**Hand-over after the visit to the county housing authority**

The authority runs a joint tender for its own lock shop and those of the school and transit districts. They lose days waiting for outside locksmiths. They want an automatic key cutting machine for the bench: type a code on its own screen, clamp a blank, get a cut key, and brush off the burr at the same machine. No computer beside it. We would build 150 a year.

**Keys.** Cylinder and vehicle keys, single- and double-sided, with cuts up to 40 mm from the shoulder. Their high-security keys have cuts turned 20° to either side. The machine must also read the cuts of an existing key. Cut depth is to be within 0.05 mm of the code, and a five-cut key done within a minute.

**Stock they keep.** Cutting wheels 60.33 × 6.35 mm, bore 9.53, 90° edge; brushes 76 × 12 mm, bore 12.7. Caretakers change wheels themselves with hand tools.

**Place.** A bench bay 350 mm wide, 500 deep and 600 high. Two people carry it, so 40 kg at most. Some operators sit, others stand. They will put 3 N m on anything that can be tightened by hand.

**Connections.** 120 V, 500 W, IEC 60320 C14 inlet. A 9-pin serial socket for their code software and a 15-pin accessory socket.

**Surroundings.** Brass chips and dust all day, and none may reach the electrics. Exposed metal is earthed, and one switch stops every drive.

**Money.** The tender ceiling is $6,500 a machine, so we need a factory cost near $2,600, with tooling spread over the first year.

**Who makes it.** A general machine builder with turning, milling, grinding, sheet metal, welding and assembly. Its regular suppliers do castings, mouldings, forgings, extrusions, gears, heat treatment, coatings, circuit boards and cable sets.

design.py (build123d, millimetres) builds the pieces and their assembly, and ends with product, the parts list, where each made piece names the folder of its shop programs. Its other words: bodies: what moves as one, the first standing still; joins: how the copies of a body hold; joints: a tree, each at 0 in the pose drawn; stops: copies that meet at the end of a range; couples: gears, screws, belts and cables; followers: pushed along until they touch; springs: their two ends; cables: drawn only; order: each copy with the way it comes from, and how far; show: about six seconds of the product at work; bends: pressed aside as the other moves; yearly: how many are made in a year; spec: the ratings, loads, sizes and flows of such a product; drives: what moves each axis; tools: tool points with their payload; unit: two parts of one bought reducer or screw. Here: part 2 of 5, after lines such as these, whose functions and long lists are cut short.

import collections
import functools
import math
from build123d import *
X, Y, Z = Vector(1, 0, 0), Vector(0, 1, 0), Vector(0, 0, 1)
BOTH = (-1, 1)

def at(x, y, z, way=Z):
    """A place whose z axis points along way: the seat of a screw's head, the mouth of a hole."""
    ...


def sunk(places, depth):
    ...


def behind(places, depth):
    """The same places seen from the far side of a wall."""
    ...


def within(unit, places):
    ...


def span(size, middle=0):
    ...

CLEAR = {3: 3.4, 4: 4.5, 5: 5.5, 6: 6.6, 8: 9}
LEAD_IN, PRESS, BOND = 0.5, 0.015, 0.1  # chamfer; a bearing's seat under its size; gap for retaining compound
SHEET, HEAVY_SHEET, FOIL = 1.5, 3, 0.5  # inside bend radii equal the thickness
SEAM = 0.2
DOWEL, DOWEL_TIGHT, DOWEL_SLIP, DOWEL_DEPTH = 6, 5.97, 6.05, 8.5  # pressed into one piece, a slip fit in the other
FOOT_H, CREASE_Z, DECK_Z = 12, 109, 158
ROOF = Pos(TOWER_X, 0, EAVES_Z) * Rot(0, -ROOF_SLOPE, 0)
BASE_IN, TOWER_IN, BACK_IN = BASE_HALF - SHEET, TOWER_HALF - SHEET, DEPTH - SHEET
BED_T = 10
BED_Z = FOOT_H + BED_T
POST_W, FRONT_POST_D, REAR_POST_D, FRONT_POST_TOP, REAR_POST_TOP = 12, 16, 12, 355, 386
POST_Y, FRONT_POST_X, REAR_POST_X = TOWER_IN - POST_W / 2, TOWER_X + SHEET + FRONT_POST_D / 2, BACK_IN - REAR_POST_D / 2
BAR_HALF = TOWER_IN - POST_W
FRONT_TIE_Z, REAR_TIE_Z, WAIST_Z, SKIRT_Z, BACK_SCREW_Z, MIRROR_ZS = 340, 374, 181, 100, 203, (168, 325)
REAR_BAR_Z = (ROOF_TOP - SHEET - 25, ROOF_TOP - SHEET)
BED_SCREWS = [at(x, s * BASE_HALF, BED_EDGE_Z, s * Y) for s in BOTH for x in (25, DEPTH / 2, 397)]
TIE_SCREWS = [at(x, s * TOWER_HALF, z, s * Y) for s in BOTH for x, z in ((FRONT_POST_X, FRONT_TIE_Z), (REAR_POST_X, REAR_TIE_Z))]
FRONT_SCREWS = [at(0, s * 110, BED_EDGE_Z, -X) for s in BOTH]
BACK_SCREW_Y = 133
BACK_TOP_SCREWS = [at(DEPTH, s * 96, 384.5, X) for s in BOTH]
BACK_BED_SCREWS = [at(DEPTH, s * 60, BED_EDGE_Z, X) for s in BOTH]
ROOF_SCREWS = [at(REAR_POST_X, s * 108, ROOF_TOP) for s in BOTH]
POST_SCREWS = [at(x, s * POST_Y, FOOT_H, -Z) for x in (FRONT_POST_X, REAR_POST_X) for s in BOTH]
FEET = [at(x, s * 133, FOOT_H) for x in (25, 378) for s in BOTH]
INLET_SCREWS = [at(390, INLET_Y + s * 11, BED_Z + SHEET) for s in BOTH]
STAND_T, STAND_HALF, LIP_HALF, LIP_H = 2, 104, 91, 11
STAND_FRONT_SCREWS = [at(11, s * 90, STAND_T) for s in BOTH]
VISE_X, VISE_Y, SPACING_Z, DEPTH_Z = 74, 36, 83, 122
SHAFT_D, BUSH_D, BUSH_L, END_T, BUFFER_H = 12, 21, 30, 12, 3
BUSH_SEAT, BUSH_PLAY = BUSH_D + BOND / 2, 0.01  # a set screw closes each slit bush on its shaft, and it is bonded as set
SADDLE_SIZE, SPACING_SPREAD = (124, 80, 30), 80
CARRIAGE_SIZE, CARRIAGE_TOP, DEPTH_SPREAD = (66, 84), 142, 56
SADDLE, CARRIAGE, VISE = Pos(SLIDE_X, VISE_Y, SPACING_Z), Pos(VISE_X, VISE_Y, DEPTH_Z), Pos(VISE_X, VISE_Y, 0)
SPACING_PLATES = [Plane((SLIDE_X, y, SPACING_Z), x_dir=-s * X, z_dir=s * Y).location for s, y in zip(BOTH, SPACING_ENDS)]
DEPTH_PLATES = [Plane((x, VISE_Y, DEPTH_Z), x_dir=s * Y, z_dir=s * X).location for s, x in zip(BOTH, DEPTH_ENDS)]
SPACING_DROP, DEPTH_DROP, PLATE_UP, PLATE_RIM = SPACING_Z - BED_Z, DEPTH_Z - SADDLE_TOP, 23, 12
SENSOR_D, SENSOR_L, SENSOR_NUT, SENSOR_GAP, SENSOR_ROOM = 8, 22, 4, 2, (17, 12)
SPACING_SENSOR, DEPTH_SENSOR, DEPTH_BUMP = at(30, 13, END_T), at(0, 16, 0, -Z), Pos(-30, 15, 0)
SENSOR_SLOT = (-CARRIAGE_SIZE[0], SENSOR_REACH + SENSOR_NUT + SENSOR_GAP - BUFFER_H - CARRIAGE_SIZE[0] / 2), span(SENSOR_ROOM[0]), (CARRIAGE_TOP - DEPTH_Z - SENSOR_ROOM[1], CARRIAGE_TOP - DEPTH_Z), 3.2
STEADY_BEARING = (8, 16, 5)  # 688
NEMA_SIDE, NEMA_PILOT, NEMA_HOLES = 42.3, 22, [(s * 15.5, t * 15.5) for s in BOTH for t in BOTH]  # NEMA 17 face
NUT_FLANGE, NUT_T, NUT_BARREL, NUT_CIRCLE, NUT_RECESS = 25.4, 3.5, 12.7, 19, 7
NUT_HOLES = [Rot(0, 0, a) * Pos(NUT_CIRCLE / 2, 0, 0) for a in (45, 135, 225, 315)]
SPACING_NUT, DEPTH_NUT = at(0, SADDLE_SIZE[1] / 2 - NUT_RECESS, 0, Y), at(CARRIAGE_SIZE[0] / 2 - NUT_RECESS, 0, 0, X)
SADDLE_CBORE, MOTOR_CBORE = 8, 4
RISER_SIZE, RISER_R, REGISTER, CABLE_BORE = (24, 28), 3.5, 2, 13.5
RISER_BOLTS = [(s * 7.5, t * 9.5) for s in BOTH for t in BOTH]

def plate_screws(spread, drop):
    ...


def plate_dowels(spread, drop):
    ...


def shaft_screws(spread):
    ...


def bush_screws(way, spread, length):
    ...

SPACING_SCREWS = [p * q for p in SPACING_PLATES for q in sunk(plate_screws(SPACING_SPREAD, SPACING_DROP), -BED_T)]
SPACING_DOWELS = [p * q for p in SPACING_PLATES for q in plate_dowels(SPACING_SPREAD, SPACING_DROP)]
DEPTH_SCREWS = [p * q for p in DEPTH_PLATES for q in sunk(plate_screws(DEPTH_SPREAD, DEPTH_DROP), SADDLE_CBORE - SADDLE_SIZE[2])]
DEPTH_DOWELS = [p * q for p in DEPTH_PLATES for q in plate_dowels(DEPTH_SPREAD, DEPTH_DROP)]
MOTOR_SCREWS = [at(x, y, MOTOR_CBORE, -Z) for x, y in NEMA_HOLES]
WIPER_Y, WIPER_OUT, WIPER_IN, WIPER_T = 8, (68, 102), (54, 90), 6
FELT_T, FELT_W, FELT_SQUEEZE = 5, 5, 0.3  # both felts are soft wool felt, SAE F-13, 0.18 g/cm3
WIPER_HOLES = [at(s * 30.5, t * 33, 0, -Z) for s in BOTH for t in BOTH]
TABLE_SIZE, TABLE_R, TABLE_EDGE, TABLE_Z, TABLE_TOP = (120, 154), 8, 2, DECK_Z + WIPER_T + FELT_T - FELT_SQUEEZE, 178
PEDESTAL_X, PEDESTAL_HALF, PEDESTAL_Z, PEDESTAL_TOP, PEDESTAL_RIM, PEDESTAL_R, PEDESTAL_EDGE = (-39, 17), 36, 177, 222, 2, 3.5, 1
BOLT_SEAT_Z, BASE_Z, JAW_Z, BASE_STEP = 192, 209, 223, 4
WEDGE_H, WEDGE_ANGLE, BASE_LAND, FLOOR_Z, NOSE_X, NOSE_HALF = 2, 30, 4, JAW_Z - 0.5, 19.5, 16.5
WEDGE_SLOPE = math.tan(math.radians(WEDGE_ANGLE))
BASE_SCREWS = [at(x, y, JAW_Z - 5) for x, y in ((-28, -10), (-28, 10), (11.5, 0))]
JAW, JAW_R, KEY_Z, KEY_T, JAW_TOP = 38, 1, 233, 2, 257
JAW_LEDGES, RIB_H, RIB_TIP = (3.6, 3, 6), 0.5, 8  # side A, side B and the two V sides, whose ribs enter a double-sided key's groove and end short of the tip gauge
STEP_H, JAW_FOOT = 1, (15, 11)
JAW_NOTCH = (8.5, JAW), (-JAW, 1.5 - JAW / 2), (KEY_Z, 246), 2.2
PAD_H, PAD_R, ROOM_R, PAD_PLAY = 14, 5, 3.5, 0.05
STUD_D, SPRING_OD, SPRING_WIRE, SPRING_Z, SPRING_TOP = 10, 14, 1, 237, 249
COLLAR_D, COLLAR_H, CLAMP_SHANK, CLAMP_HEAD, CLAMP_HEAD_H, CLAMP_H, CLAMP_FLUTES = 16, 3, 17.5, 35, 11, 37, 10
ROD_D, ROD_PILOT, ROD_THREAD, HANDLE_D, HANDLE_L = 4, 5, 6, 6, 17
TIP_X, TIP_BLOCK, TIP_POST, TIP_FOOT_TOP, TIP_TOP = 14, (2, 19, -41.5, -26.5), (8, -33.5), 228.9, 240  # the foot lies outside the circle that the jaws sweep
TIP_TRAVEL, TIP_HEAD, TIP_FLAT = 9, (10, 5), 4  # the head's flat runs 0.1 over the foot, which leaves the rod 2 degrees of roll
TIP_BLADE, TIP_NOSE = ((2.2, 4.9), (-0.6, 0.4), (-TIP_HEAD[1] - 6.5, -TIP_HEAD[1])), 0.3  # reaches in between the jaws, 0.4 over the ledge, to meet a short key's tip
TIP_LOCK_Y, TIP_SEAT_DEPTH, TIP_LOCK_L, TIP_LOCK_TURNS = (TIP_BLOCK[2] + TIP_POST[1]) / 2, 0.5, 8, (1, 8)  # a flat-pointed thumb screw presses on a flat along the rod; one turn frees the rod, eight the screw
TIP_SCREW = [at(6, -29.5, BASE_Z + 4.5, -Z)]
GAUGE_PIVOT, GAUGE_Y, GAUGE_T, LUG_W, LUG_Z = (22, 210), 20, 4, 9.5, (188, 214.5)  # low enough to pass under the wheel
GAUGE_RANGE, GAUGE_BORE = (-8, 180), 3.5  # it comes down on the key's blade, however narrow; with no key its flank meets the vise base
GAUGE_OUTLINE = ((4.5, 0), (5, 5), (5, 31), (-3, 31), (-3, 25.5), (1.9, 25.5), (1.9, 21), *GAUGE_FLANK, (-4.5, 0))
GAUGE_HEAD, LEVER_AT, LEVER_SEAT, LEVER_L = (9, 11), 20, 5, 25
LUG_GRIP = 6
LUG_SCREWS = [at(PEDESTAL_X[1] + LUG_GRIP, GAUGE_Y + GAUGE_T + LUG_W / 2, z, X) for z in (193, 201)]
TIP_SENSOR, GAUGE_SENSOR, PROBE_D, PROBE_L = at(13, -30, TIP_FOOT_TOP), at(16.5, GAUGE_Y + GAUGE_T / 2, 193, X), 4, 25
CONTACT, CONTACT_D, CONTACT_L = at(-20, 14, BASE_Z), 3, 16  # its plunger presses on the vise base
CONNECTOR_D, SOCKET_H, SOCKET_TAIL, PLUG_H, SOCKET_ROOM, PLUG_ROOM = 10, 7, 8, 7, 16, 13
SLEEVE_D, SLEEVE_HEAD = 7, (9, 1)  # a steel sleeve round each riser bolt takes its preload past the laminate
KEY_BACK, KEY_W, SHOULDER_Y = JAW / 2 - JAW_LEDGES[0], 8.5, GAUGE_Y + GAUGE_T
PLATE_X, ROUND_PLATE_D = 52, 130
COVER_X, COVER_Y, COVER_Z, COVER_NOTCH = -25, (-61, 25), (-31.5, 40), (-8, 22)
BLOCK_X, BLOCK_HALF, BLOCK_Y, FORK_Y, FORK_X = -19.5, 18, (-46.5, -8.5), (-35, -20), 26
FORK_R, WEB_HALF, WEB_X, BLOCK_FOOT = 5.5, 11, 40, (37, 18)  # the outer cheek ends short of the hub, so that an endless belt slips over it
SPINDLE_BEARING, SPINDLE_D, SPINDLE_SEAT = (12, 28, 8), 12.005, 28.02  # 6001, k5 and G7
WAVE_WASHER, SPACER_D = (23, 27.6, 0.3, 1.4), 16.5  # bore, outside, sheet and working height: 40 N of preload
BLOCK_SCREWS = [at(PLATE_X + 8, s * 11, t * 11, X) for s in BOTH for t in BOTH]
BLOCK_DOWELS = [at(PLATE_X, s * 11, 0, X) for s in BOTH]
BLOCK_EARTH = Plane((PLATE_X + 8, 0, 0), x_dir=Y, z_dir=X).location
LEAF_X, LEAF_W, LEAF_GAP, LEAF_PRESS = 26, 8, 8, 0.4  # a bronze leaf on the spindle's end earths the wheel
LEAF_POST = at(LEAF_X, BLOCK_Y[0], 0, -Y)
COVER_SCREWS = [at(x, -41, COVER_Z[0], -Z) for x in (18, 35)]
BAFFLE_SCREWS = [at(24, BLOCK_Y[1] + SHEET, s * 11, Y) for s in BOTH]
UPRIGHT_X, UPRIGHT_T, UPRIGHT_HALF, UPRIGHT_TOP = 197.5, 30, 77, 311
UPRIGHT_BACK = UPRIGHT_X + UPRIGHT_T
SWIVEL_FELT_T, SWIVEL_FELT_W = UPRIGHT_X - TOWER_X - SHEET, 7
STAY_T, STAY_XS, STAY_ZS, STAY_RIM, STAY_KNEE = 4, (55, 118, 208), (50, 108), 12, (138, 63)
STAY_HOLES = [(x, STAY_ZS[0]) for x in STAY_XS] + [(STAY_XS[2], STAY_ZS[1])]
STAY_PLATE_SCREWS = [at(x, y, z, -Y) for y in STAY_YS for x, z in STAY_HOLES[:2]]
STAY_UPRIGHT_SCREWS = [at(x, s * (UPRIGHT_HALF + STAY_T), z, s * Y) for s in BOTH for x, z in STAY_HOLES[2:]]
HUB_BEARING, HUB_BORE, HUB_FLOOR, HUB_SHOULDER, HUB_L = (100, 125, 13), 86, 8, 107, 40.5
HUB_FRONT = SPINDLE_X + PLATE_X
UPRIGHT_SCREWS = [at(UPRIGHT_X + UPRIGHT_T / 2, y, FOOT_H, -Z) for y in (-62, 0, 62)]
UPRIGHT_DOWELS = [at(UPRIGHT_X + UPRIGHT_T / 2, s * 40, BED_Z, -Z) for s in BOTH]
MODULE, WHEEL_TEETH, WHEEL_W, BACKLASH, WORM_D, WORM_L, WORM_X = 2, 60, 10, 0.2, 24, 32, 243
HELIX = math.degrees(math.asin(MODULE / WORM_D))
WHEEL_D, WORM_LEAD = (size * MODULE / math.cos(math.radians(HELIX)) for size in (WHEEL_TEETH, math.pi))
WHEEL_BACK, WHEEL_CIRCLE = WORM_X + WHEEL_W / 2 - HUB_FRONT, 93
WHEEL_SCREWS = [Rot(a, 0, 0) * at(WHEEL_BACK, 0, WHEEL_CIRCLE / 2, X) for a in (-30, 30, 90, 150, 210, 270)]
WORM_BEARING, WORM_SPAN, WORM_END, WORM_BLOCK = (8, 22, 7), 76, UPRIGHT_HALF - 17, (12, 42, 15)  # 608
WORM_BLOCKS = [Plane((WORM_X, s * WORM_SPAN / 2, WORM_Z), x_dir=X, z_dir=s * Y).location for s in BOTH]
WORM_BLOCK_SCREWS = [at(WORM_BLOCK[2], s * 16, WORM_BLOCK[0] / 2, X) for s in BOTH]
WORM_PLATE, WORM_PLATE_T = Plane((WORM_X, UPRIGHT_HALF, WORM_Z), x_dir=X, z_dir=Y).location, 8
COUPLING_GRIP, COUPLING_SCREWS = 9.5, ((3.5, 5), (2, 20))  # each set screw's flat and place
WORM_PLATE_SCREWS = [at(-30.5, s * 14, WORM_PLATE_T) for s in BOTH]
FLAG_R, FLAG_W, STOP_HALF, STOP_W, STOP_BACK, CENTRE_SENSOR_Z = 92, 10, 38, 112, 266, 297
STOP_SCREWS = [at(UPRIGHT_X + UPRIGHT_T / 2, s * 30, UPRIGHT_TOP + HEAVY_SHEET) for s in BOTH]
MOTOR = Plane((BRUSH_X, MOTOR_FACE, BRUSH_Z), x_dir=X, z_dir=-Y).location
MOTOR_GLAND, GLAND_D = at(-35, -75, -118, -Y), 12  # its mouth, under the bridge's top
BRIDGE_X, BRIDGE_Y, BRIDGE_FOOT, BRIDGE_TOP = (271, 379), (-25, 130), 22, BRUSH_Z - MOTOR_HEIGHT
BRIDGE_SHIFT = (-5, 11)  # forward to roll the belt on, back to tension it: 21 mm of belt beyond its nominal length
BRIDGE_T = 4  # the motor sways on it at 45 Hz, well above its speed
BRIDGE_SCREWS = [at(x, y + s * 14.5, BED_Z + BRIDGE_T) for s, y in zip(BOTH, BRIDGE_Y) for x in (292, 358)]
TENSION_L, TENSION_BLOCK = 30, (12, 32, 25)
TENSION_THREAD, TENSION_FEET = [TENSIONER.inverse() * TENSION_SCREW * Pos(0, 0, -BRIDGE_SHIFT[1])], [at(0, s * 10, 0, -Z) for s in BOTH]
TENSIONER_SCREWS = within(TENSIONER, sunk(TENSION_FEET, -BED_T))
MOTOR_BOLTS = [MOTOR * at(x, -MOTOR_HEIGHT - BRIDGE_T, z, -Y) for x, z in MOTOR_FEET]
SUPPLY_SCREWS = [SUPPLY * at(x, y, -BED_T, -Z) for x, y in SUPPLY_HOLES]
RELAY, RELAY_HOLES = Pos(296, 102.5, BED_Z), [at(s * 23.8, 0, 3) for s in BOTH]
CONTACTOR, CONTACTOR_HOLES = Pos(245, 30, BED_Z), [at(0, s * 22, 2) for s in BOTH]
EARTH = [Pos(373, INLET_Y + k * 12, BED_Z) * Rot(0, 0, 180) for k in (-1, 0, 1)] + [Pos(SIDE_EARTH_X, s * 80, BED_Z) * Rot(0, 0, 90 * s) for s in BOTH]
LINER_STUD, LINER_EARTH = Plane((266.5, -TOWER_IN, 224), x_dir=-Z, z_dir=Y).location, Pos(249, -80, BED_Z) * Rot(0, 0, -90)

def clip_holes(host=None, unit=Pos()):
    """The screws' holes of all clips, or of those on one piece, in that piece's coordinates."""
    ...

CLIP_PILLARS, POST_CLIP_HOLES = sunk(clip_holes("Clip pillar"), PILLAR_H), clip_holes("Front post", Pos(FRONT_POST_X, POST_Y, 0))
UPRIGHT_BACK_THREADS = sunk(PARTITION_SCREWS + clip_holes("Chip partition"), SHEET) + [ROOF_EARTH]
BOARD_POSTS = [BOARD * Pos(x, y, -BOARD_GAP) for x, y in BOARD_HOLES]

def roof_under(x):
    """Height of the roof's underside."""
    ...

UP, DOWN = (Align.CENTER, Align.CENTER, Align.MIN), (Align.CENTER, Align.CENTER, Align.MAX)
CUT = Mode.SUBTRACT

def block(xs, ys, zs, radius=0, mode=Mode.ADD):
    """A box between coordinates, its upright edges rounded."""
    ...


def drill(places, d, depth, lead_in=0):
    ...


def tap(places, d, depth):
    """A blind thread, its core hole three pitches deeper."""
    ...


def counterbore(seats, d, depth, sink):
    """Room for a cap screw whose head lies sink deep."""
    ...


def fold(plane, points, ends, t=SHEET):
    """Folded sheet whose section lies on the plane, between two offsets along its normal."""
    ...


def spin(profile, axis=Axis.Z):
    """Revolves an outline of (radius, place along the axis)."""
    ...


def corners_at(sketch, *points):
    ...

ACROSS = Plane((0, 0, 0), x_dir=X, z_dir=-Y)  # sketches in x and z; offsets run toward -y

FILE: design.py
# ---------------------------------------------------------------- frame

BED_THREADS = {3: BOARD_POSTS, 4: sunk(INLET_SCREWS, SHEET) + sunk(within(RELAY, RELAY_HOLES), 3) + sunk(within(CONTACTOR, CONTACTOR_HOLES), 2) + EARTH + [LINER_EARTH] + clip_holes("Bed") + CLIP_PILLARS,
               5: sunk(FEET, -BED_T) + sunk(BRIDGE_SCREWS, BRIDGE_T)}


def make_bed():
    with BuildPart() as bed:
        block((SHEET, BACK_IN), span(2 * BASE_IN), (FOOT_H, BED_Z), 2)
        drill(POST_SCREWS + SPACING_SCREWS + TENSIONER_SCREWS, CLEAR[5], BED_T)
        drill(UPRIGHT_SCREWS, CLEAR[8], BED_T)
        drill(SUPPLY_SCREWS, CLEAR[3], BED_T)
        drill(behind(SPACING_DOWELS + UPRIGHT_DOWELS, 0), DOWEL_SLIP, BED_T, LEAD_IN)
        for d, places in BED_THREADS.items():
            drill(places, d, BED_T)
        tap(sunk(BED_SCREWS + FRONT_SCREWS + BACK_BED_SCREWS, SHEET), 4, 10)
    return bed.part


def make_front_post():
    with BuildPart() as post:
        block(span(FRONT_POST_D), span(POST_W), (BED_Z, FRONT_POST_TOP))
        tap([at(0, 0, BED_Z, -Z)], 5, 12)
        drill([at(0, POST_W / 2, WAIST_Z, Y)] + POST_CLIP_HOLES, 4, POST_W)
        drill([at(0, POST_W / 2, FRONT_TIE_Z, Y)], CLEAR[4], POST_W)
        tap([at(-FRONT_POST_D / 2, 0, z, -X) for z in MIRROR_ZS], 4, 10)
    return post.part


def make_rear_post():
    with BuildPart() as post:
        block(span(REAR_POST_D), span(POST_W), (BED_Z, REAR_POST_TOP))
        tap([at(0, 0, BED_Z, -Z)], 5, 12)
        drill([at(0, POST_W / 2, z, Y) for z in (SKIRT_Z, WAIST_Z)], 4, POST_W)
        drill([at(0, POST_W / 2, REAR_TIE_Z, Y)], CLEAR[4], POST_W)
        drill([at(REAR_POST_D / 2, BACK_SCREW_Y - POST_Y, BACK_SCREW_Z, X)], 4, REAR_POST_D)
    return post.part


def bar_section(x, depth, tie_z):
    """A roof bar's section in x and z, its top bevelled to the roof."""
    a, b = span(depth, x)
    return [(a, tie_z - 8), (b, tie_z - 8), (b, roof_under(b)), (a, roof_under(a))]


def make_front_roof_bar():
    with BuildPart() as bar:
        with BuildSketch(ACROSS):
            Polygon(*bar_section(FRONT_POST_X, FRONT_POST_D, FRONT_TIE_Z), align=None)
        extrude(amount=BAR_HALF, both=True)
        tap(sunk(TIE_SCREWS[::2], SHEET + POST_W), 4, 13)
        tap(within(ROOF, sunk(STAND_FRONT_SCREWS, STAND_T + SHEET)), 4, 10)
    return bar.part


def make_rear_roof_bar():
    with BuildPart() as bar:
        block(span(REAR_POST_D, REAR_POST_X), span(2 * BAR_HALF), REAR_BAR_Z)
        tap(sunk(TIE_SCREWS[1::2], SHEET + POST_W), 4, 13)
        tap(sunk(ROOF_SCREWS, SHEET), 4, 10)
        drill(sunk(BACK_TOP_SCREWS, SHEET), 4, REAR_POST_D)
    return bar.part


def make_upright():
    _, seat, width = HUB_BEARING
    mouths = [at(UPRIGHT_X, 0, KEY_Z, -X), at(UPRIGHT_BACK, 0, KEY_Z, X)]
    with BuildPart() as upright:
        block((UPRIGHT_X, UPRIGHT_BACK), span(2 * UPRIGHT_HALF), (BED_Z, UPRIGHT_TOP))
        chamfer(upright.edges().filter_by(Axis.X).group_by(Axis.Z)[-1], 25)
        drill(mouths[:1], seat - 6, UPRIGHT_T)
        drill(mouths, seat + BOND, width, LEAD_IN)
        tap(sunk(UPRIGHT_SCREWS, BED_T), 8, 17)
        drill(UPRIGHT_DOWELS, DOWEL_TIGHT, DOWEL_DEPTH, LEAD_IN)
        tap(UPRIGHT_BACK_THREADS + clip_holes("Upright"), 4, 10)
        tap([p * q for p in WORM_BLOCKS for q in sunk(WORM_BLOCK_SCREWS, WORM_BLOCK[2] + WORM_X - UPRIGHT_BACK)], 4, 11)
        tap(within(WORM_PLATE, sunk(WORM_PLATE_SCREWS, WORM_PLATE_T)) + sunk(STOP_SCREWS, HEAVY_SHEET), 5, 14)
        tap(sunk(STAY_UPRIGHT_SCREWS, STAY_T), 5, 10)
    return upright.part


def make_stay():
    """Ties an end plate of the spacing slide to the upright, so that the cut's force doesn't bend the bed."""
    (front, _, back), (low, high) = STAY_XS, STAY_ZS
    with BuildPart() as stay:
        with BuildSketch(ACROSS) as outline:
            Polygon((front - STAY_RIM, low - STAY_RIM), (back + STAY_RIM, low - STAY_RIM), (back + STAY_RIM, high + STAY_RIM), (back - STAY_RIM, high + STAY_RIM), STAY_KNEE, (front - STAY_RIM, STAY_KNEE[1]), align=None)
            fillet(outline.vertices(), 5)
        extrude(amount=-STAY_T)
        drill([at(x, 0, z, -Y) for x, z in STAY_HOLES], CLEAR[5], STAY_T)
    return stay.part


def make_motor_bridge():
    (y0, y1), low = BRIDGE_Y, BED_Z + BRIDGE_T
    with BuildPart() as bridge:
        fold(Plane.YZ, [(y1 + BRIDGE_FOOT, low), (y1, low), (y1, BRIDGE_TOP), (y0, BRIDGE_TOP), (y0, low), (y0 - BRIDGE_FOOT, low)], BRIDGE_X, BRIDGE_T)
        with BuildSketch(Plane.XY.offset(low)), Locations(*[(p.position.X - sum(BRIDGE_SHIFT) / 2, p.position.Y) for p in BRIDGE_SCREWS]):
            SlotCenterToCenter(BRIDGE_SHIFT[1] - BRIDGE_SHIFT[0], CLEAR[5])
        extrude(amount=-BRIDGE_T, mode=CUT)
        for y, height in ((y0 + BRIDGE_T, 80), (y1, 36)):  # air passes through both legs, and the 24 V leads through the right one
            with BuildSketch(ACROSS.offset(-y)), Locations((sum(BRIDGE_X) / 2, BED_Z + 32 + height / 2)):
                RectangleRounded(64, height, 12)
            extrude(amount=BRIDGE_T, mode=CUT)
        drill(MOTOR_BOLTS, CLEAR[6], BRIDGE_T)
        drill(sunk([MOTOR * MOTOR_GLAND], BRIDGE_T), GLAND_D + 2, BRIDGE_T)
        drill(clip_holes("Motor bridge"), 4, BRIDGE_T)
    return bridge.part


def make_tension_block():
    with BuildPart() as holder:
        Box(*TENSION_BLOCK, align=UP)
        drill(TENSION_THREAD, 5, TENSION_BLOCK[0])
        tap(TENSION_FEET, 5, 12)
    return holder.part


# ---------------------------------------------------------------- slides

def end_plate(spread, drop, motor):
    """Holds two guide shafts, and either the stepper or the bearing of the screw's far end."""
    with BuildPart() as plate:
        block(span(spread + 2 * PLATE_RIM), (-drop, PLATE_UP), (0, END_T), 2)
        drill([at(s * spread / 2, 0, 0, -Z) for s in BOTH], SHAFT_D, END_T, LEAD_IN)
        if motor:
            drill([at(0, 0, END_T)], NEMA_PILOT + 0.1, END_T, LEAD_IN)
            counterbore(MOTOR_SCREWS, 3, END_T, MOTOR_CBORE)
        else:
            drill([at(0, 0, 0, -Z)], STEADY_BEARING[1] - 3, END_T)
            drill([at(0, 0, 0, -Z)], STEADY_BEARING[1] - PRESS, STEADY_BEARING[2], LEAD_IN)
        tap(plate_screws(spread, drop), 5, 11.5)
        drill(plate_dowels(spread, drop), DOWEL_TIGHT, DOWEL_DEPTH, LEAD_IN)
        drill(shaft_screws(spread), 5, PLATE_RIM)
    return plate.part


def stay_threads(k):
    return within(SPACING_PLATES[k].inverse(), sunk(STAY_PLATE_SCREWS[2 * k:2 * k + 2], STAY_T))


DEPTH_STOP_THREAD = [DEPTH_BUMP * Pos(0, 0, END_T)]


def make_spacing_motor_plate():
    with BuildPart() as plate:
        add(end_plate(SPACING_SPREAD, SPACING_DROP, True))
        drill([SPACING_SENSOR], SENSOR_D, END_T)
        drill(stay_threads(1), 5, END_T)
    return plate.part


def make_spacing_end_plate():
    with BuildPart() as plate:
        add(end_plate(SPACING_SPREAD, SPACING_DROP, False))
        drill(stay_threads(0), 5, END_T)
    return plate.part


def make_depth_motor_plate():
    with BuildPart() as plate:
        add(end_plate(DEPTH_SPREAD, DEPTH_DROP, True))
        drill(DEPTH_STOP_THREAD, 5, END_T)
    return plate.part


def make_depth_end_plate():
    with BuildPart() as plate:
        add(end_plate(DEPTH_SPREAD, DEPTH_DROP, False))
        drill([DEPTH_SENSOR], SENSOR_D, END_T)
        drill(behind([DEPTH_SENSOR], END_T), SENSOR_D + 2, END_T / 2)  # room for the lead to bend in
        drill(clip_holes("Depth end plate", DEPTH_PLATES[0]), 4, END_T)
    return plate.part


def slide_bores(nut, spread, length):
    """Two bores for the ball bushes and the seat of the lead screw's nut, which lies between them."""
    face = nut * Pos(0, 0, NUT_RECESS)
    across = Z.cross(Plane(nut).z_dir)
    mouths = [Pos(across * (s * spread / 2)) * face for s in BOTH]
    drill(mouths + behind(mouths, length), BUSH_SEAT, length, LEAD_IN)
    drill(bush_screws(Plane(nut).z_dir, spread, length), 4, SADDLE_SIZE[2] / 2)
    drill([face], NUT_BARREL + 0.3, length)
    drill([face], NUT_FLANGE + 0.6, NUT_RECESS)
    tap(within(nut, NUT_HOLES), 3, 7.5)


def make_saddle():
    with BuildPart() as saddle:
        Box(*SADDLE_SIZE)
        slide_bores(SPACING_NUT, SPACING_SPREAD, SADDLE_SIZE[1])
        counterbore(within(SADDLE.inverse(), DEPTH_SCREWS), 5, SADDLE_SIZE[2], SADDLE_CBORE)
        drill(behind(within(SADDLE.inverse(), DEPTH_DOWELS), 0), DOWEL_SLIP, DOWEL_DEPTH, LEAD_IN)
        tap(clip_holes("Saddle", SADDLE), 4, 9)
    return saddle.part


def make_carriage():
    top = CARRIAGE_TOP - DEPTH_Z
    with BuildPart() as carriage:
        block(span(CARRIAGE_SIZE[0]), span(CARRIAGE_SIZE[1]), (-SADDLE_SIZE[2] / 2, top))
        slide_bores(DEPTH_NUT, DEPTH_SPREAD, CARRIAGE_SIZE[0])
        block(span(RISER_SIZE[0]), span(RISER_SIZE[1]), (top - REGISTER, top), RISER_R, CUT)
        tap([at(x, y, top - REGISTER) for x, y in RISER_BOLTS], 4, 9.5)
        block(*SENSOR_SLOT, CUT)
        tap(clip_holes("Carriage", CARRIAGE), 4, 9)
    return carriage.part


RISER_SLOT = (-5, RISER_SIZE[0]), span(10), (CARRIAGE_TOP - REGISTER, DECK_Z - 2), 4.5


def make_riser():
    """Carries the table through the deck; the vise's socket goes into its bore from below, and the lead leaves by the slot."""
    low, high = CARRIAGE_TOP - REGISTER, TABLE_Z + REGISTER
    with BuildPart() as riser:
        block(span(RISER_SIZE[0] - 0.08), span(RISER_SIZE[1] - 0.08), (low, high), RISER_R)
        drill([at(x, y, high) for x, y in RISER_BOLTS], CLEAR[4], high - low)
        drill([at(0, 0, high)], CONNECTOR_D + 0.2, REGISTER)
        drill([at(0, 0, low, -Z)], CABLE_BORE, TABLE_Z - low)
        block(*RISER_SLOT, CUT)
    return riser.part


def wiper(t, outside):
    with BuildPart() as frame:
        block(span(outside[0]), span(outside[1]), (0, t), 6)
        block(span(WIPER_IN[0]), span(WIPER_IN[1]), (0, t), 4, CUT)
    return frame.part


def make_wiper_frame():
    with BuildPart() as frame:
        add(wiper(WIPER_T, WIPER_OUT))
        drill(WIPER_HOLES, 3, WIPER_T)
    return frame.part


def make_table_felt():
    return wiper(FELT_T, [size + 2 * FELT_W for size in WIPER_IN])


# ---------------------------------------------------------------- table and vise

# Seats as (xs, ys, zs, corner radius), cable ways as (xs, ys, top)
PEDESTAL_SEAT = (PEDESTAL_X[0] - 0.1, PEDESTAL_X[1] + 0.1), span(2 * PEDESTAL_HALF + 0.2), (PEDESTAL_Z, TABLE_TOP), PEDESTAL_R
BASE_SEAT = (PEDESTAL_X[0] + PEDESTAL_RIM, PEDESTAL_X[1] + 5), span(2 * (PEDESTAL_HALF - PEDESTAL_RIM)), (BASE_Z, PEDESTAL_TOP), PEDESTAL_R
TIP_SEAT = (TIP_BLOCK[0] - 0.05, PEDESTAL_X[1] + 4), (-PEDESTAL_HALF - 2, TIP_BLOCK[3] + 0.05), (JAW_Z - REGISTER, JAW_Z), 2.2
CHAMBER_TOP = 190.5  # the chamber holds the leads' slack
CABLE_WAYS, CABLE_WAY_R = (((-35, -14), (-33, 27), CHAMBER_TOP), ((-20, 0), span(7), CHAMBER_TOP), ((-22, 15), (-33, -26), 198), ((-35, 4), (18, 27), 198)), 3.4
NOSE_CORNERS = [((PEDESTAL_X[1], JAW), (s * NOSE_HALF, s * (PEDESTAL_HALF + 5)), (BASE_Z - 0.4, JAW_Z + BASE_STEP), 3.2) for s in BOTH]
FOOT_GROOVES = [(span(2 * JAW_FOOT[1] + 6), (s * (JAW_FOOT[0] - 1), s * (JAW / 2 + 1)), (FLOOR_Z - STEP_H, FLOOR_Z), 2.2) for s in BOTH]
PLUG_TOP = TABLE_Z + SOCKET_H + PLUG_H
LAND_X, WEDGE_ROOT = BASE_LAND - JAW / 2, JAW / 2 - (JAW_Z + WEDGE_H - FLOOR_Z) * WEDGE_SLOPE


def make_table():
    with BuildPart() as table:
        block(span(TABLE_SIZE[0]), span(TABLE_SIZE[1]), (TABLE_Z, TABLE_TOP), TABLE_R)
        fillet(table.edges().group_by(Axis.Z)[-1], TABLE_EDGE)
        block(span(RISER_SIZE[0]), span(RISER_SIZE[1]), (TABLE_Z, TABLE_Z + REGISTER), RISER_R, CUT)
        block(*PEDESTAL_SEAT, CUT)
        drill([at(x, y, TABLE_TOP) for x, y in RISER_BOLTS], CLEAR[4], TABLE_TOP - TABLE_Z)
        drill([at(0, 0, TABLE_TOP)], SOCKET_ROOM, TABLE_TOP - TABLE_Z)
    return table.part


def make_pedestal():
    """Insulates the vise, so that the key's touch on the standing wheel can be sensed."""
    with BuildPart() as pedestal:
        block(PEDESTAL_X, span(2 * PEDESTAL_HALF), (PEDESTAL_Z, PEDESTAL_TOP), PEDESTAL_R)
        fillet(pedestal.edges().group_by(Axis.Z)[-1], PEDESTAL_EDGE)
        block(*BASE_SEAT, CUT)
        block((PEDESTAL_X[1] - PEDESTAL_R, PEDESTAL_X[1]), span(2 * PEDESTAL_HALF), (BASE_Z, PEDESTAL_TOP), mode=CUT)
        for xs, ys, top in CABLE_WAYS:
            block(xs, ys, (PEDESTAL_Z, top), CABLE_WAY_R, CUT)
        drill([CONTACT], CONTACT_D + BOND, BASE_Z - CHAMBER_TOP)
        drill([at(0, 0, PEDESTAL_Z, -Z)], PLUG_ROOM, CHAMBER_TOP - PEDESTAL_Z)
        bolts = [at(x, y, BASE_Z) for x, y in RISER_BOLTS]
        drill(bolts, SLEEVE_D + BOND, BASE_Z - PEDESTAL_Z)
        drill(bolts, SLEEVE_HEAD[0] + 0.5, BASE_Z - BOLT_SEAT_Z + SLEEVE_HEAD[1])
        tap(sunk(BASE_SCREWS, 9), 4, 12.5)
        tap(sunk(LUG_SCREWS, LUG_GRIP), 3, 7)
        drill([TIP_SENSOR], PROBE_D + BOND, 35)
        drill(sunk([GAUGE_SENSOR], -1), PROBE_D + 0.1, 16)
    return pedestal.part


def make_vise_base():
    back, lip, top = PEDESTAL_X[0] + PEDESTAL_RIM + 0.1, JAW_Z + WEDGE_H, JAW_Z + BASE_STEP
    with BuildPart() as base:
        with BuildSketch(ACROSS):
            Polygon((back, BASE_Z), (NOSE_X, BASE_Z), (NOSE_X, lip), (JAW / 2, lip), (WEDGE_ROOT, FLOOR_Z), (LAND_X, FLOOR_Z), (LAND_X, JAW_Z), (-JAW / 2, JAW_Z), (-JAW / 2, top), (back, top), align=None)
        extrude(amount=PEDESTAL_HALF - PEDESTAL_RIM - 0.1, both=True)
        fillet(base.edges().filter_by(Axis.Z).group_by(Axis.X)[0], PEDESTAL_R)
        for room in NOSE_CORNERS + FOOT_GROOVES + [TIP_SEAT]:
            block(*room, CUT)
        drill([at(0, 0, FLOOR_Z)], 8, FLOOR_Z - BASE_Z)
        counterbore(BASE_SCREWS, 4, 9, 9)
        counterbore(TIP_SCREW, 3, 10, 4.5)
        drill([TIP_SENSOR], PROBE_D + 0.5, PROBE_L)
    return base.part


PAD_X, PAD_Y = (JAW_LEDGES[1] - JAW / 2, JAW / 2 - JAW_LEDGES[0]), span(JAW - 2 * JAW_LEDGES[2])
PAD_ROOM = *((low - PAD_PLAY, high + PAD_PLAY) for low, high in (PAD_X, PAD_Y)), (KEY_Z + KEY_T / 2, SPRING_TOP), ROOM_R
LOWER_RIB, UPPER_RIB = (-RIB_TIP, PAD_X[1]), (1 + PAD_X[0], RIB_TIP)


def v_rib(side, z, xs):
    """Along the -y edge and pointing up, or along the +y edge and pointing down."""
    with BuildSketch(Plane.YZ.offset(xs[0])) as section:
        Polygon((side * (JAW / 2 - 2 * RIB_H), z), (side * JAW / 2, z), (side * (JAW / 2 - RIB_H), z - side * RIB_H), align=None)
    extrude(section.sketch, amount=xs[1] - xs[0], dir=X)


def make_lower_jaw():
    """Each of the four sides has a ledge of its own, and a bevel that seats on the base's lip."""
    ledge = KEY_Z - KEY_T / 2
    with BuildPart() as jaw:
        for z in (JAW_Z, ledge):
            with BuildSketch(Plane.XY.offset(z)):
                Rectangle(*[JAW + 2 * (z - seat - WEDGE_H) * WEDGE_SLOPE for seat in (JAW_Z, JAW_Z + STEP_H)])
        loft()
        block(span(JAW), span(JAW), (JAW_Z, ledge), JAW_R, Mode.INTERSECT)
        block(span(2 * JAW_FOOT[0]), span(JAW), (JAW_Z, JAW_Z + STEP_H), mode=CUT)
        for s in BOTH:
            block(span(JAW), (s * JAW_FOOT[1], s * JAW), (JAW_Z, JAW_Z + STEP_H), mode=CUT)
        block(PAD_X, span(JAW), (ledge, ledge + STEP_H))
        v_rib(-1, ledge + STEP_H, LOWER_RIB)
        block(PAD_X, PAD_Y, (ledge, ledge + PAD_H), PAD_R)
        chamfer(jaw.edges().group_by(Axis.Z)[-1], LEAD_IN)
        drill([at(0, 0, ledge + PAD_H)], STUD_D + 0.2, ledge + PAD_H - JAW_Z)
        drill([at(0, 0, ledge + PAD_H)], SPRING_OD + 1, ledge + PAD_H - SPRING_Z, LEAD_IN)
    return jaw.part


def make_upper_jaw():
    face = KEY_Z + KEY_T / 2
    with BuildPart() as jaw:
        block(span(JAW), span(JAW), (face, JAW_TOP), JAW_R)
        block(*JAW_NOTCH, CUT)
        v_rib(1, face, UPPER_RIB)
        block(*PAD_ROOM, CUT)
        drill([at(0, 0, JAW_TOP)], STUD_D + 0.6, JAW_TOP - face, LEAD_IN)  # it never bears on the stud
    return jaw.part


STUD_FOOT, STUD_L, STUD_TOP = 13, 31, 55
STUD_PROFILE = [(0, -STUD_FOOT), (3.2, -STUD_FOOT), (4, 0.8 - STUD_FOOT), (4, -2.5), (3.1, -2.5), (3.1, 0), (STUD_D / 2 - 0.02, 0), (STUD_D / 2 - 0.02, STUD_L - 0.5), (STUD_D / 2 - 0.52, STUD_L),
                (3.1, STUD_L), (3.1, STUD_L + 2.5), (4, STUD_L + 2.5), (4, STUD_TOP - 0.8), (3.2, STUD_TOP), (0, STUD_TOP)]


def make_clamp_stud():
    with BuildPart() as stud:
        spin(STUD_PROFILE)
    return stud.part


def make_jaw_spring():
    with BuildPart() as spring:
        spin([(r, z) for r, z in ((SPRING_OD / 2 - SPRING_WIRE, 0), (SPRING_OD / 2, 0), (SPRING_OD / 2, SPRING_L), (SPRING_OD / 2 - SPRING_WIRE, SPRING_L))])
    return spring.part


def ring_profile(bore, d, h, edge=0.3):
    return [(bore / 2, 0), (d / 2 - edge, 0), (d / 2, edge), (d / 2, h - edge), (d / 2 - edge, h), (bore / 2, h)]


SPRING_L, SPRING_FREE = SPRING_TOP - SPRING_Z, 35
COLLAR_BORE = 8.2
COLLAR_PROFILE = ring_profile(COLLAR_BORE, COLLAR_D, COLLAR_H)
CLAMP_THREAD = 21
CLAMP_PROFILE = [(0, CLAMP_THREAD + 4), (3.4, CLAMP_THREAD + 4), (3.4, CLAMP_THREAD), (4, CLAMP_THREAD), (4, 0), (CLAMP_SHANK / 2 - 0.5, 0), (CLAMP_SHANK / 2, 0.5), (CLAMP_SHANK / 2, CLAMP_H - CLAMP_HEAD_H),
                 (CLAMP_HEAD / 2 - 0.8, CLAMP_H - CLAMP_HEAD_H), (CLAMP_HEAD / 2, CLAMP_H - CLAMP_HEAD_H + 0.8), (CLAMP_HEAD / 2, CLAMP_H - 0.8), (CLAMP_HEAD / 2 - 0.8, CLAMP_H), (0, CLAMP_H)]
FLUTE_R, FLUTE_DEPTH = 4, 1.2


def make_thrust_collar():
    with BuildPart() as collar:
        spin(COLLAR_PROFILE)
    return collar.part


def make_clamp_knob():
    with BuildPart() as knob:
        spin(CLAMP_PROFILE)
        with Locations((0, 0, CLAMP_H)), PolarLocations(CLAMP_HEAD / 2 + FLUTE_R - FLUTE_DEPTH, CLAMP_FLUTES):
            Cylinder(FLUTE_R, CLAMP_HEAD_H, align=DOWN, mode=CUT)
    return knob.part


TIP_STEPS = [((TIP_BLOCK[0], TIP_BLOCK[1]), (TIP_POST[1], TIP_BLOCK[3]), (TIP_FOOT_TOP, TIP_TOP)), ((TIP_BLOCK[0], TIP_POST[0]), TIP_BLOCK[2:], (TIP_FOOT_TOP, TIP_TOP)),
             (TIP_BLOCK[:2], (TIP_BLOCK[2], PEDESTAL_RIM - PEDESTAL_HALF + SEAM), (JAW_Z - REGISTER, FLOOR_Z))]

def make_tip_gauge_block():
    """A post for the rod, on a foot in which the sensor's face lies flush."""
    with BuildPart() as holder:
        block(TIP_BLOCK[:2], TIP_BLOCK[2:], (JAW_Z - REGISTER, TIP_TOP), 2.4)
        for step in TIP_STEPS:
            block(*step, mode=CUT)
        drill([at(TIP_X, TIP_BLOCK[2], KEY_Z, -Y)], ROD_D, TIP_POST[1] - TIP_BLOCK[2])
        drill([at(TIP_X, TIP_LOCK_Y, TIP_TOP)], 5, TIP_TOP - KEY_Z - 1)
        drill(sunk(TIP_SCREW, 7.5), 3, 10)
        drill([TIP_SENSOR], PROBE_D + 0.5, 10)
    return holder.part


TIP_ROD_L, GAUGE_SHAFT_L = TIP_POST[1] - TIP_BLOCK[2] + TIP_TRAVEL, GAUGE_T + LUG_W + 0.7
TIP_THREAD = TIP_ROD_L + ROD_PILOT, TIP_ROD_L + ROD_PILOT + ROD_THREAD  # the rod goes on into the handle to carry a knock
TIP_ROD_PROFILE = [(0, TIP_BLADE[2][0]), (TIP_HEAD[0] / 2, TIP_BLADE[2][0]), (TIP_HEAD[0] / 2, TIP_FLAT - TIP_HEAD[0] / 2), (TIP_FLAT, 0), (ROD_D / 2 - 0.02, 0), (ROD_D / 2 - 0.02, TIP_THREAD[0]),
                   (1.1, TIP_THREAD[0]), (1.1, TIP_THREAD[0] + 1.5), (1.5, TIP_THREAD[0] + 1.5), (1.5, TIP_THREAD[1] - 0.3), (1.2, TIP_THREAD[1]), (0, TIP_THREAD[1])]
TIP_LOCK_FLAT = TIP_POST[1] - TIP_LOCK_Y - 2.5, TIP_POST[1] - TIP_LOCK_Y + TIP_TRAVEL + 2.5
GAUGE_SHAFT_PROFILE = [(0, 0), (GAUGE_BORE / 2 - 0.3, 0), (GAUGE_BORE / 2 + 0.02, 0.3), (GAUGE_BORE / 2 + 0.02, GAUGE_T), (ROD_D / 2 - 0.02, GAUGE_T), (ROD_D / 2 - 0.02, GAUGE_SHAFT_L), (GAUGE_HEAD[0] / 2, GAUGE_SHAFT_L),
                       (GAUGE_HEAD[0] / 2, GAUGE_SHAFT_L + GAUGE_HEAD[1] - 0.4), (GAUGE_HEAD[0] / 2 - 0.4, GAUGE_SHAFT_L + GAUGE_HEAD[1]), (0, GAUGE_SHAFT_L + GAUGE_HEAD[1])]
LEVER_HOLE = at(GAUGE_HEAD[0] / 2, 0, LEVER_AT, X)
LEVER_PROFILE = [(0, -8), (LEVER_SEAT / 2 - 0.4, -8), (LEVER_SEAT / 2 - 0.02, -7.6), (LEVER_SEAT / 2 - 0.02, 0), (HANDLE_D / 2, 0), (HANDLE_D / 2, LEVER_L - GAUGE_HEAD[0] / 2 - 1),
                 (HANDLE_D / 2 - 1, LEVER_L - GAUGE_HEAD[0] / 2), (0, LEVER_L - GAUGE_HEAD[0] / 2)]
HANDLE_THREAD = ROD_PILOT + ROD_THREAD + 1
HANDLE_PROFILE = [(0, HANDLE_THREAD + 1.5), (1.25, HANDLE_THREAD + 1.5), (1.25, HANDLE_THREAD), (1.5, HANDLE_THREAD), (1.5, ROD_PILOT), (ROD_D / 2, ROD_PILOT), (ROD_D / 2, 0), (3.5, 0), (3.5, 1.5), (HANDLE_D / 2, 2.5),
                  (HANDLE_D / 2, HANDLE_L - 1), (HANDLE_D / 2 - 1, HANDLE_L), (0, HANDLE_L)]


def make_tip_gauge_rod():
    with BuildPart() as rod:
        spin(TIP_ROD_PROFILE)
        block(span(2 * TIP_HEAD[0]), span(2 * TIP_HEAD[0]), TIP_BLADE[2], mode=CUT)
        block(*TIP_BLADE)
        chamfer(rod.edges().group_by(Axis.Z)[0].filter_by(Axis.X), TIP_NOSE)
        block(span(TIP_HEAD[0]), (-TIP_HEAD[0], -TIP_FLAT), (-TIP_HEAD[1], 0), mode=CUT)
        block(span(2 * ROD_D), (ROD_D / 2 - TIP_SEAT_DEPTH, ROD_D), TIP_LOCK_FLAT, mode=CUT)
    return rod.part


def make_gauge_shaft():
    with BuildPart() as shaft:  # its seat in the gauge has a straight knurl
        spin(GAUGE_SHAFT_PROFILE)
        drill([LEVER_HOLE], LEVER_SEAT, GAUGE_HEAD[0])
    return shaft.part


def make_gauge_lever():
    with BuildPart() as lever:
        spin(LEVER_PROFILE)
    return lever.part


def make_gauge_handle():
    with BuildPart() as handle:
        spin(HANDLE_PROFILE)
    return handle.part


def make_shoulder_gauge():
    """Raised, its notch takes the blade and the key's shoulder lies against its side."""
    with BuildPart() as gauge:
        with BuildSketch() as outline:
            Polygon(*GAUGE_OUTLINE, align=None)
            fillet(corners_at(outline, *GAUGE_OUTLINE[2:4]), 3)
            Circle(GAUGE_OUTLINE[0][0])
        extrude(amount=GAUGE_T)
        drill([at(0, 0, GAUGE_T)], GAUGE_BORE, GAUGE_T)
    return gauge.part


def make_gauge_lug():
    with BuildPart() as lug:
        block((PEDESTAL_X[1], PEDESTAL_X[1] + 10), (SHOULDER_Y, SHOULDER_Y + LUG_W), LUG_Z)
        fillet(lug.edges().filter_by(Axis.Y).group_by(Axis.X)[-1].sort_by(Axis.Z)[-1], 4.5)
        drill([at(GAUGE_PIVOT[0], SHOULDER_Y, GAUGE_PIVOT[1], -Y)], ROD_D, LUG_W, 0.3)
        counterbore(LUG_SCREWS, 3, LUG_GRIP, 4)
    return lug.part


# ---------------------------------------------------------------- head

HUB_SEAT, HUB_R = UPRIGHT_X - HUB_FRONT, (HUB_BEARING[0] - BOND) / 2
BELT_WINDOW = (0, HUB_FLOOR + 0.5), (-36, -16.5), (-28, 26), 7  # one opening for both runs, which wander as the belt twists
HUB_PROFILE = [(0, 0), (ROUND_PLATE_D / 2 - 0.5, 0), (ROUND_PLATE_D / 2, 0.5), (ROUND_PLATE_D / 2, HUB_SEAT - 1), (HUB_SHOULDER / 2, HUB_SEAT - 1), (HUB_SHOULDER / 2, HUB_SEAT), (HUB_R, HUB_SEAT),
               (HUB_R, HUB_L - LEAD_IN), (HUB_R - LEAD_IN, HUB_L), (HUB_BORE / 2, HUB_L), (HUB_BORE / 2, HUB_FLOOR), (0, HUB_FLOOR)]


def make_swivel_hub():
    """The round plate in the mirror and the hollow hub behind it, through which the belt runs. Its floor is masked from anodising under the earth lug."""
    with BuildPart() as hub:
        spin(HUB_PROFILE, Axis.X)
        _, (y0, y1), (z0, z1), radius = BELT_WINDOW
        with BuildSketch(Plane.YZ), Locations(((y0 + y1) / 2, (z0 + z1) / 2)):
            RectangleRounded(y1 - y0, z1 - z0, radius)
        extrude(amount=HUB_FLOOR, mode=CUT)
        drill(within(Pos(-PLATE_X, 0, 0), BLOCK_SCREWS), CLEAR[5], HUB_FLOOR)
        drill([Pos(-PLATE_X, 0, 0) * BLOCK_EARTH], CLEAR[4], HUB_FLOOR)
        drill(behind(within(Pos(-PLATE_X, 0, 0), BLOCK_DOWELS), 0), DOWEL_SLIP, HUB_FLOOR, LEAD_IN)
        tap(sunk(WHEEL_SCREWS, WHEEL_BACK - HUB_L), 3, 9.5)
    return hub.part


WHEEL_FRONT = UPRIGHT_BACK - HUB_FRONT
WHEEL_PROFILE = [(HUB_BORE / 2, HUB_L), (HUB_BEARING[0] / 2, HUB_L), (HUB_BEARING[0] / 2, WHEEL_FRONT + LEAD_IN), (HUB_BEARING[0] / 2 + LEAD_IN, WHEEL_FRONT), (HUB_SHOULDER / 2, WHEEL_FRONT),
                 (HUB_SHOULDER / 2, WHEEL_BACK - WHEEL_W), (WHEEL_D / 2 + MODULE, WHEEL_BACK - WHEEL_W), (WHEEL_D / 2 + MODULE, WHEEL_BACK), (HUB_BORE / 2, WHEEL_BACK)]


def tooth_gap(x, turn):
    """The gap between two involute teeth, on the plane at x, turned from straight down."""
    pressure = math.atan(math.tan(math.radians(20)) / math.cos(math.radians(HELIX)))
    involute = lambda a: math.tan(a) - a
    half = lambda r: math.pi / 2 / WHEEL_TEETH + BACKLASH / WHEEL_D + involute(math.acos(WHEEL_D / 2 * math.cos(pressure) / r)) - involute(pressure)
    left, right = ([Vector(x, r * math.sin(turn + s * half(r)), -r * math.cos(turn + s * half(r))) for r in (WHEEL_D / 2 - 1.25 * MODULE, WHEEL_D / 2, WHEEL_D / 2 + 1.1 * MODULE)] for s in BOTH)
    return Wire([Edge.make_three_point_arc(*left), Edge.make_line(left[2], right[2]), Edge.make_three_point_arc(*right[::-1]), Edge.make_line(right[0], left[0])])


def make_worm_wheel():
    reach = WHEEL_W / 2 + 1
    gap = Solid.make_loft([tooth_gap(WHEEL_BACK - WHEEL_W / 2 + s * reach, s * reach * math.tan(math.radians(HELIX)) / (WHEEL_D / 2)) for s in BOTH], ruled=True)
    with BuildPart() as wheel:
        spin(WHEEL_PROFILE, Axis.X)
        drill(WHEEL_SCREWS, CLEAR[3], WHEEL_BACK - HUB_L)
        add([gap.rotate(Axis.X, k * 360 / WHEEL_TEETH) for k in range(WHEEL_TEETH)], mode=CUT)
    return wheel.part


WORM_ROOT, WORM_TIP = WORM_D / 2 - 1.25 * MODULE, WORM_D / 2 + MODULE
WORM_FLOOR = WORM_LEAD / 2 - 2.5 * MODULE * math.tan(math.radians(20))
WORM_TAIL, WORM_FLAT = WORM_SPAN / 2 + WORM_BEARING[2] + 1, (WORM_END - 8, WORM_END)
WORM_JOURNAL = WORM_BEARING[0] + 0.005  # k5
WORM_PROFILE = [(0, -WORM_TAIL), (3.5, -WORM_TAIL), (WORM_JOURNAL / 2, LEAD_IN - WORM_TAIL), (WORM_JOURNAL / 2, -WORM_SPAN / 2), (6, -WORM_SPAN / 2), (6, -WORM_L / 2), (WORM_ROOT - 0.5, -WORM_L / 2), (WORM_TIP, 3 - WORM_L / 2), (WORM_TIP, WORM_L / 2 - 3),
                (WORM_ROOT - 0.5, WORM_L / 2), (6, WORM_L / 2), (6, WORM_SPAN / 2), (WORM_JOURNAL / 2, WORM_SPAN / 2), (WORM_JOURNAL / 2, WORM_TAIL), (3.99, WORM_TAIL + LEAD_IN), (3.99, WORM_END - LEAD_IN), (3.5, WORM_END), (0, WORM_END)]


def make_worm():
    mouth = WORM_FLOOR / 2 + (WORM_TIP + 0.3 - WORM_ROOT) * math.tan(math.radians(20))
    section = Face(Wire.make_polygon([(WORM_ROOT, 0, -WORM_FLOOR / 2), (WORM_TIP + 0.3, 0, -mouth), (WORM_TIP + 0.3, 0, mouth), (WORM_ROOT, 0, WORM_FLOOR / 2)]))
    one_turn = Solid.sweep(section, Wire([Edge.make_helix(WORM_LEAD, WORM_LEAD, WORM_D / 2)]), is_frenet=True)
    with BuildPart() as worm:
        spin(WORM_PROFILE)
        for k in range(-3, 4):
            add(one_turn.moved(Pos(0, 0, (k - 0.5) * WORM_LEAD)), mode=CUT)
        block((COUPLING_SCREWS[0][0], 10), span(20), WORM_FLAT, mode=CUT)
    return worm.part


def make_worm_block():
    (t, h, back), (_, seat, width) = WORM_BLOCK, WORM_BEARING
    with BuildPart() as holder:
        block((UPRIGHT_BACK - WORM_X, back), span(h), (0, t))
        drill([at(0, 0, 0, -Z)], seat - 4, t)
        drill([at(0, 0, 0, -Z)], seat - PRESS, width, LEAD_IN)
        drill(WORM_BLOCK_SCREWS, CLEAR[4], back + WORM_X - UPRIGHT_BACK)
    return holder.part


def make_worm_motor_plate():
    with BuildPart() as plate:
        block((-40, 22), span(44), (0, WORM_PLATE_T), 3)
        drill([at(0, 0, WORM_PLATE_T)], NEMA_PILOT + 0.1, WORM_PLATE_T, LEAD_IN)
        counterbore(MOTOR_SCREWS, 3, WORM_PLATE_T, MOTOR_CBORE)
        drill(WORM_PLATE_SCREWS, CLEAR[5], WORM_PLATE_T)
    return plate.part


def make_swivel_flag():
    """Passes the centre sensor, and meets the ends of the stop bracket's slot."""
    with BuildPart() as flag:
        with BuildSketch(Plane.YZ.offset(WHEEL_BACK)) as outline:
            Polygon((-30, 28), (30, 28), (30, 46), (FLAG_W / 2, 58), (FLAG_W / 2, FLAG_R), (-FLAG_W / 2, FLAG_R), (-FLAG_W / 2, 58), (-30, 46), align=None)
            fillet(outline.vertices(), 2)
            Circle(HUB_BORE / 2 - 1.5, mode=CUT)
        extrude(amount=HEAVY_SHEET)
        drill(sunk(WHEEL_SCREWS[:2], -HEAVY_SHEET), CLEAR[3], HEAVY_SHEET)
    return flag.part


def make_stop_bracket():
    top = UPRIGHT_TOP + HEAVY_SHEET
    with BuildPart() as bracket:
        fold(ACROSS, [(STOP_BACK, CENTRE_SENSOR_Z - 10), (STOP_BACK, top), (UPRIGHT_X + 4, top)], span(STOP_W), HEAVY_SHEET)
        block(span(HEAVY_SHEET + 3, HUB_FRONT + WHEEL_BACK + HEAVY_SHEET / 2), span(2 * STOP_HALF), (UPRIGHT_TOP, top), 1, CUT)
        drill(STOP_SCREWS, CLEAR[5], HEAVY_SHEET)
        drill([at(STOP_BACK, 0, CENTRE_SENSOR_Z, X)], SENSOR_D, HEAVY_SHEET)
        drill(clip_holes("Stop bracket"), 4, HEAVY_SHEET)
    return bracket.part


def make_swivel_felt():
    """Bonded behind the mirror; it wipes the round plate's rim."""
    bore = ROUND_PLATE_D / 2 - FELT_SQUEEZE
    with BuildPart() as felt:
        with BuildSketch():
            Circle(bore + SWIVEL_FELT_W)
            Circle(bore, mode=CUT)
        extrude(amount=SWIVEL_FELT_T)
    return felt.part


# What is milled out of the head block right through, as (xs, ys): the fork, the wheel's room and the gap behind the outer cheek
BLOCK_GAPS = [((BLOCK_X - 7, FORK_X), FORK_Y), ((BLOCK_X - 7, BLOCK_FOOT[0]), (BLOCK_Y[1], BLOCK_FOOT[1] + 7)), ((WEB_X, PLATE_X + 7), (BLOCK_Y[0] - 7, FORK_Y[1]))]


def make_head_block():
    """A fork with a spindle bearing in each cheek and the pulley between them. The wheel's bearing is bonded against its shoulder; the other floats on a wave washer."""
    _, seat, width = SPINDLE_BEARING
    with BuildPart() as fork:
        block((BLOCK_X, PLATE_X), (BLOCK_Y[0], BLOCK_FOOT[1]), span(2 * BLOCK_HALF))
        for xs, ys in BLOCK_GAPS:
            block(xs, ys, span(2 * BLOCK_HALF), FORK_R, CUT)
        for s in BOTH:  # the belt's runs
            block((0, PLATE_X), FORK_Y, (s * WEB_HALF, s * BLOCK_HALF), mode=CUT)
        drill([at(0, BLOCK_Y[1], 0, Y)], seat - 5, BLOCK_Y[1] - BLOCK_Y[0])
        drill([at(0, BLOCK_Y[1], 0, Y)], SPINDLE_SEAT, width, LEAD_IN)
        drill([at(0, BLOCK_Y[0], 0, -Y)], SPINDLE_SEAT, width + WAVE_WASHER[3], LEAD_IN)
        tap(sunk(BLOCK_SCREWS, HUB_FLOOR), 5, 10)
        drill(BLOCK_DOWELS, DOWEL_TIGHT, DOWEL_DEPTH, LEAD_IN)
        tap(sunk(COVER_SCREWS, -COVER_Z[0] - BLOCK_HALF) + sunk([BLOCK_EARTH], HUB_FLOOR) + sunk(BAFFLE_SCREWS, SHEET), 4, 8)
        tap([LEAF_POST], 3, 7.5)
    return fork.part


def make_earth_leaf():
    with BuildPart() as leaf:
        with BuildSketch(ACROSS.offset(LEAF_GAP - BLOCK_Y[0])), Locations((LEAF_X / 2, 0)):
            SlotCenterToCenter(LEAF_X, LEAF_W)
        extrude(amount=FOIL)
        drill(sunk([LEAF_POST], -LEAF_GAP - FOIL), CLEAR[3], FOIL)
    return leaf.part
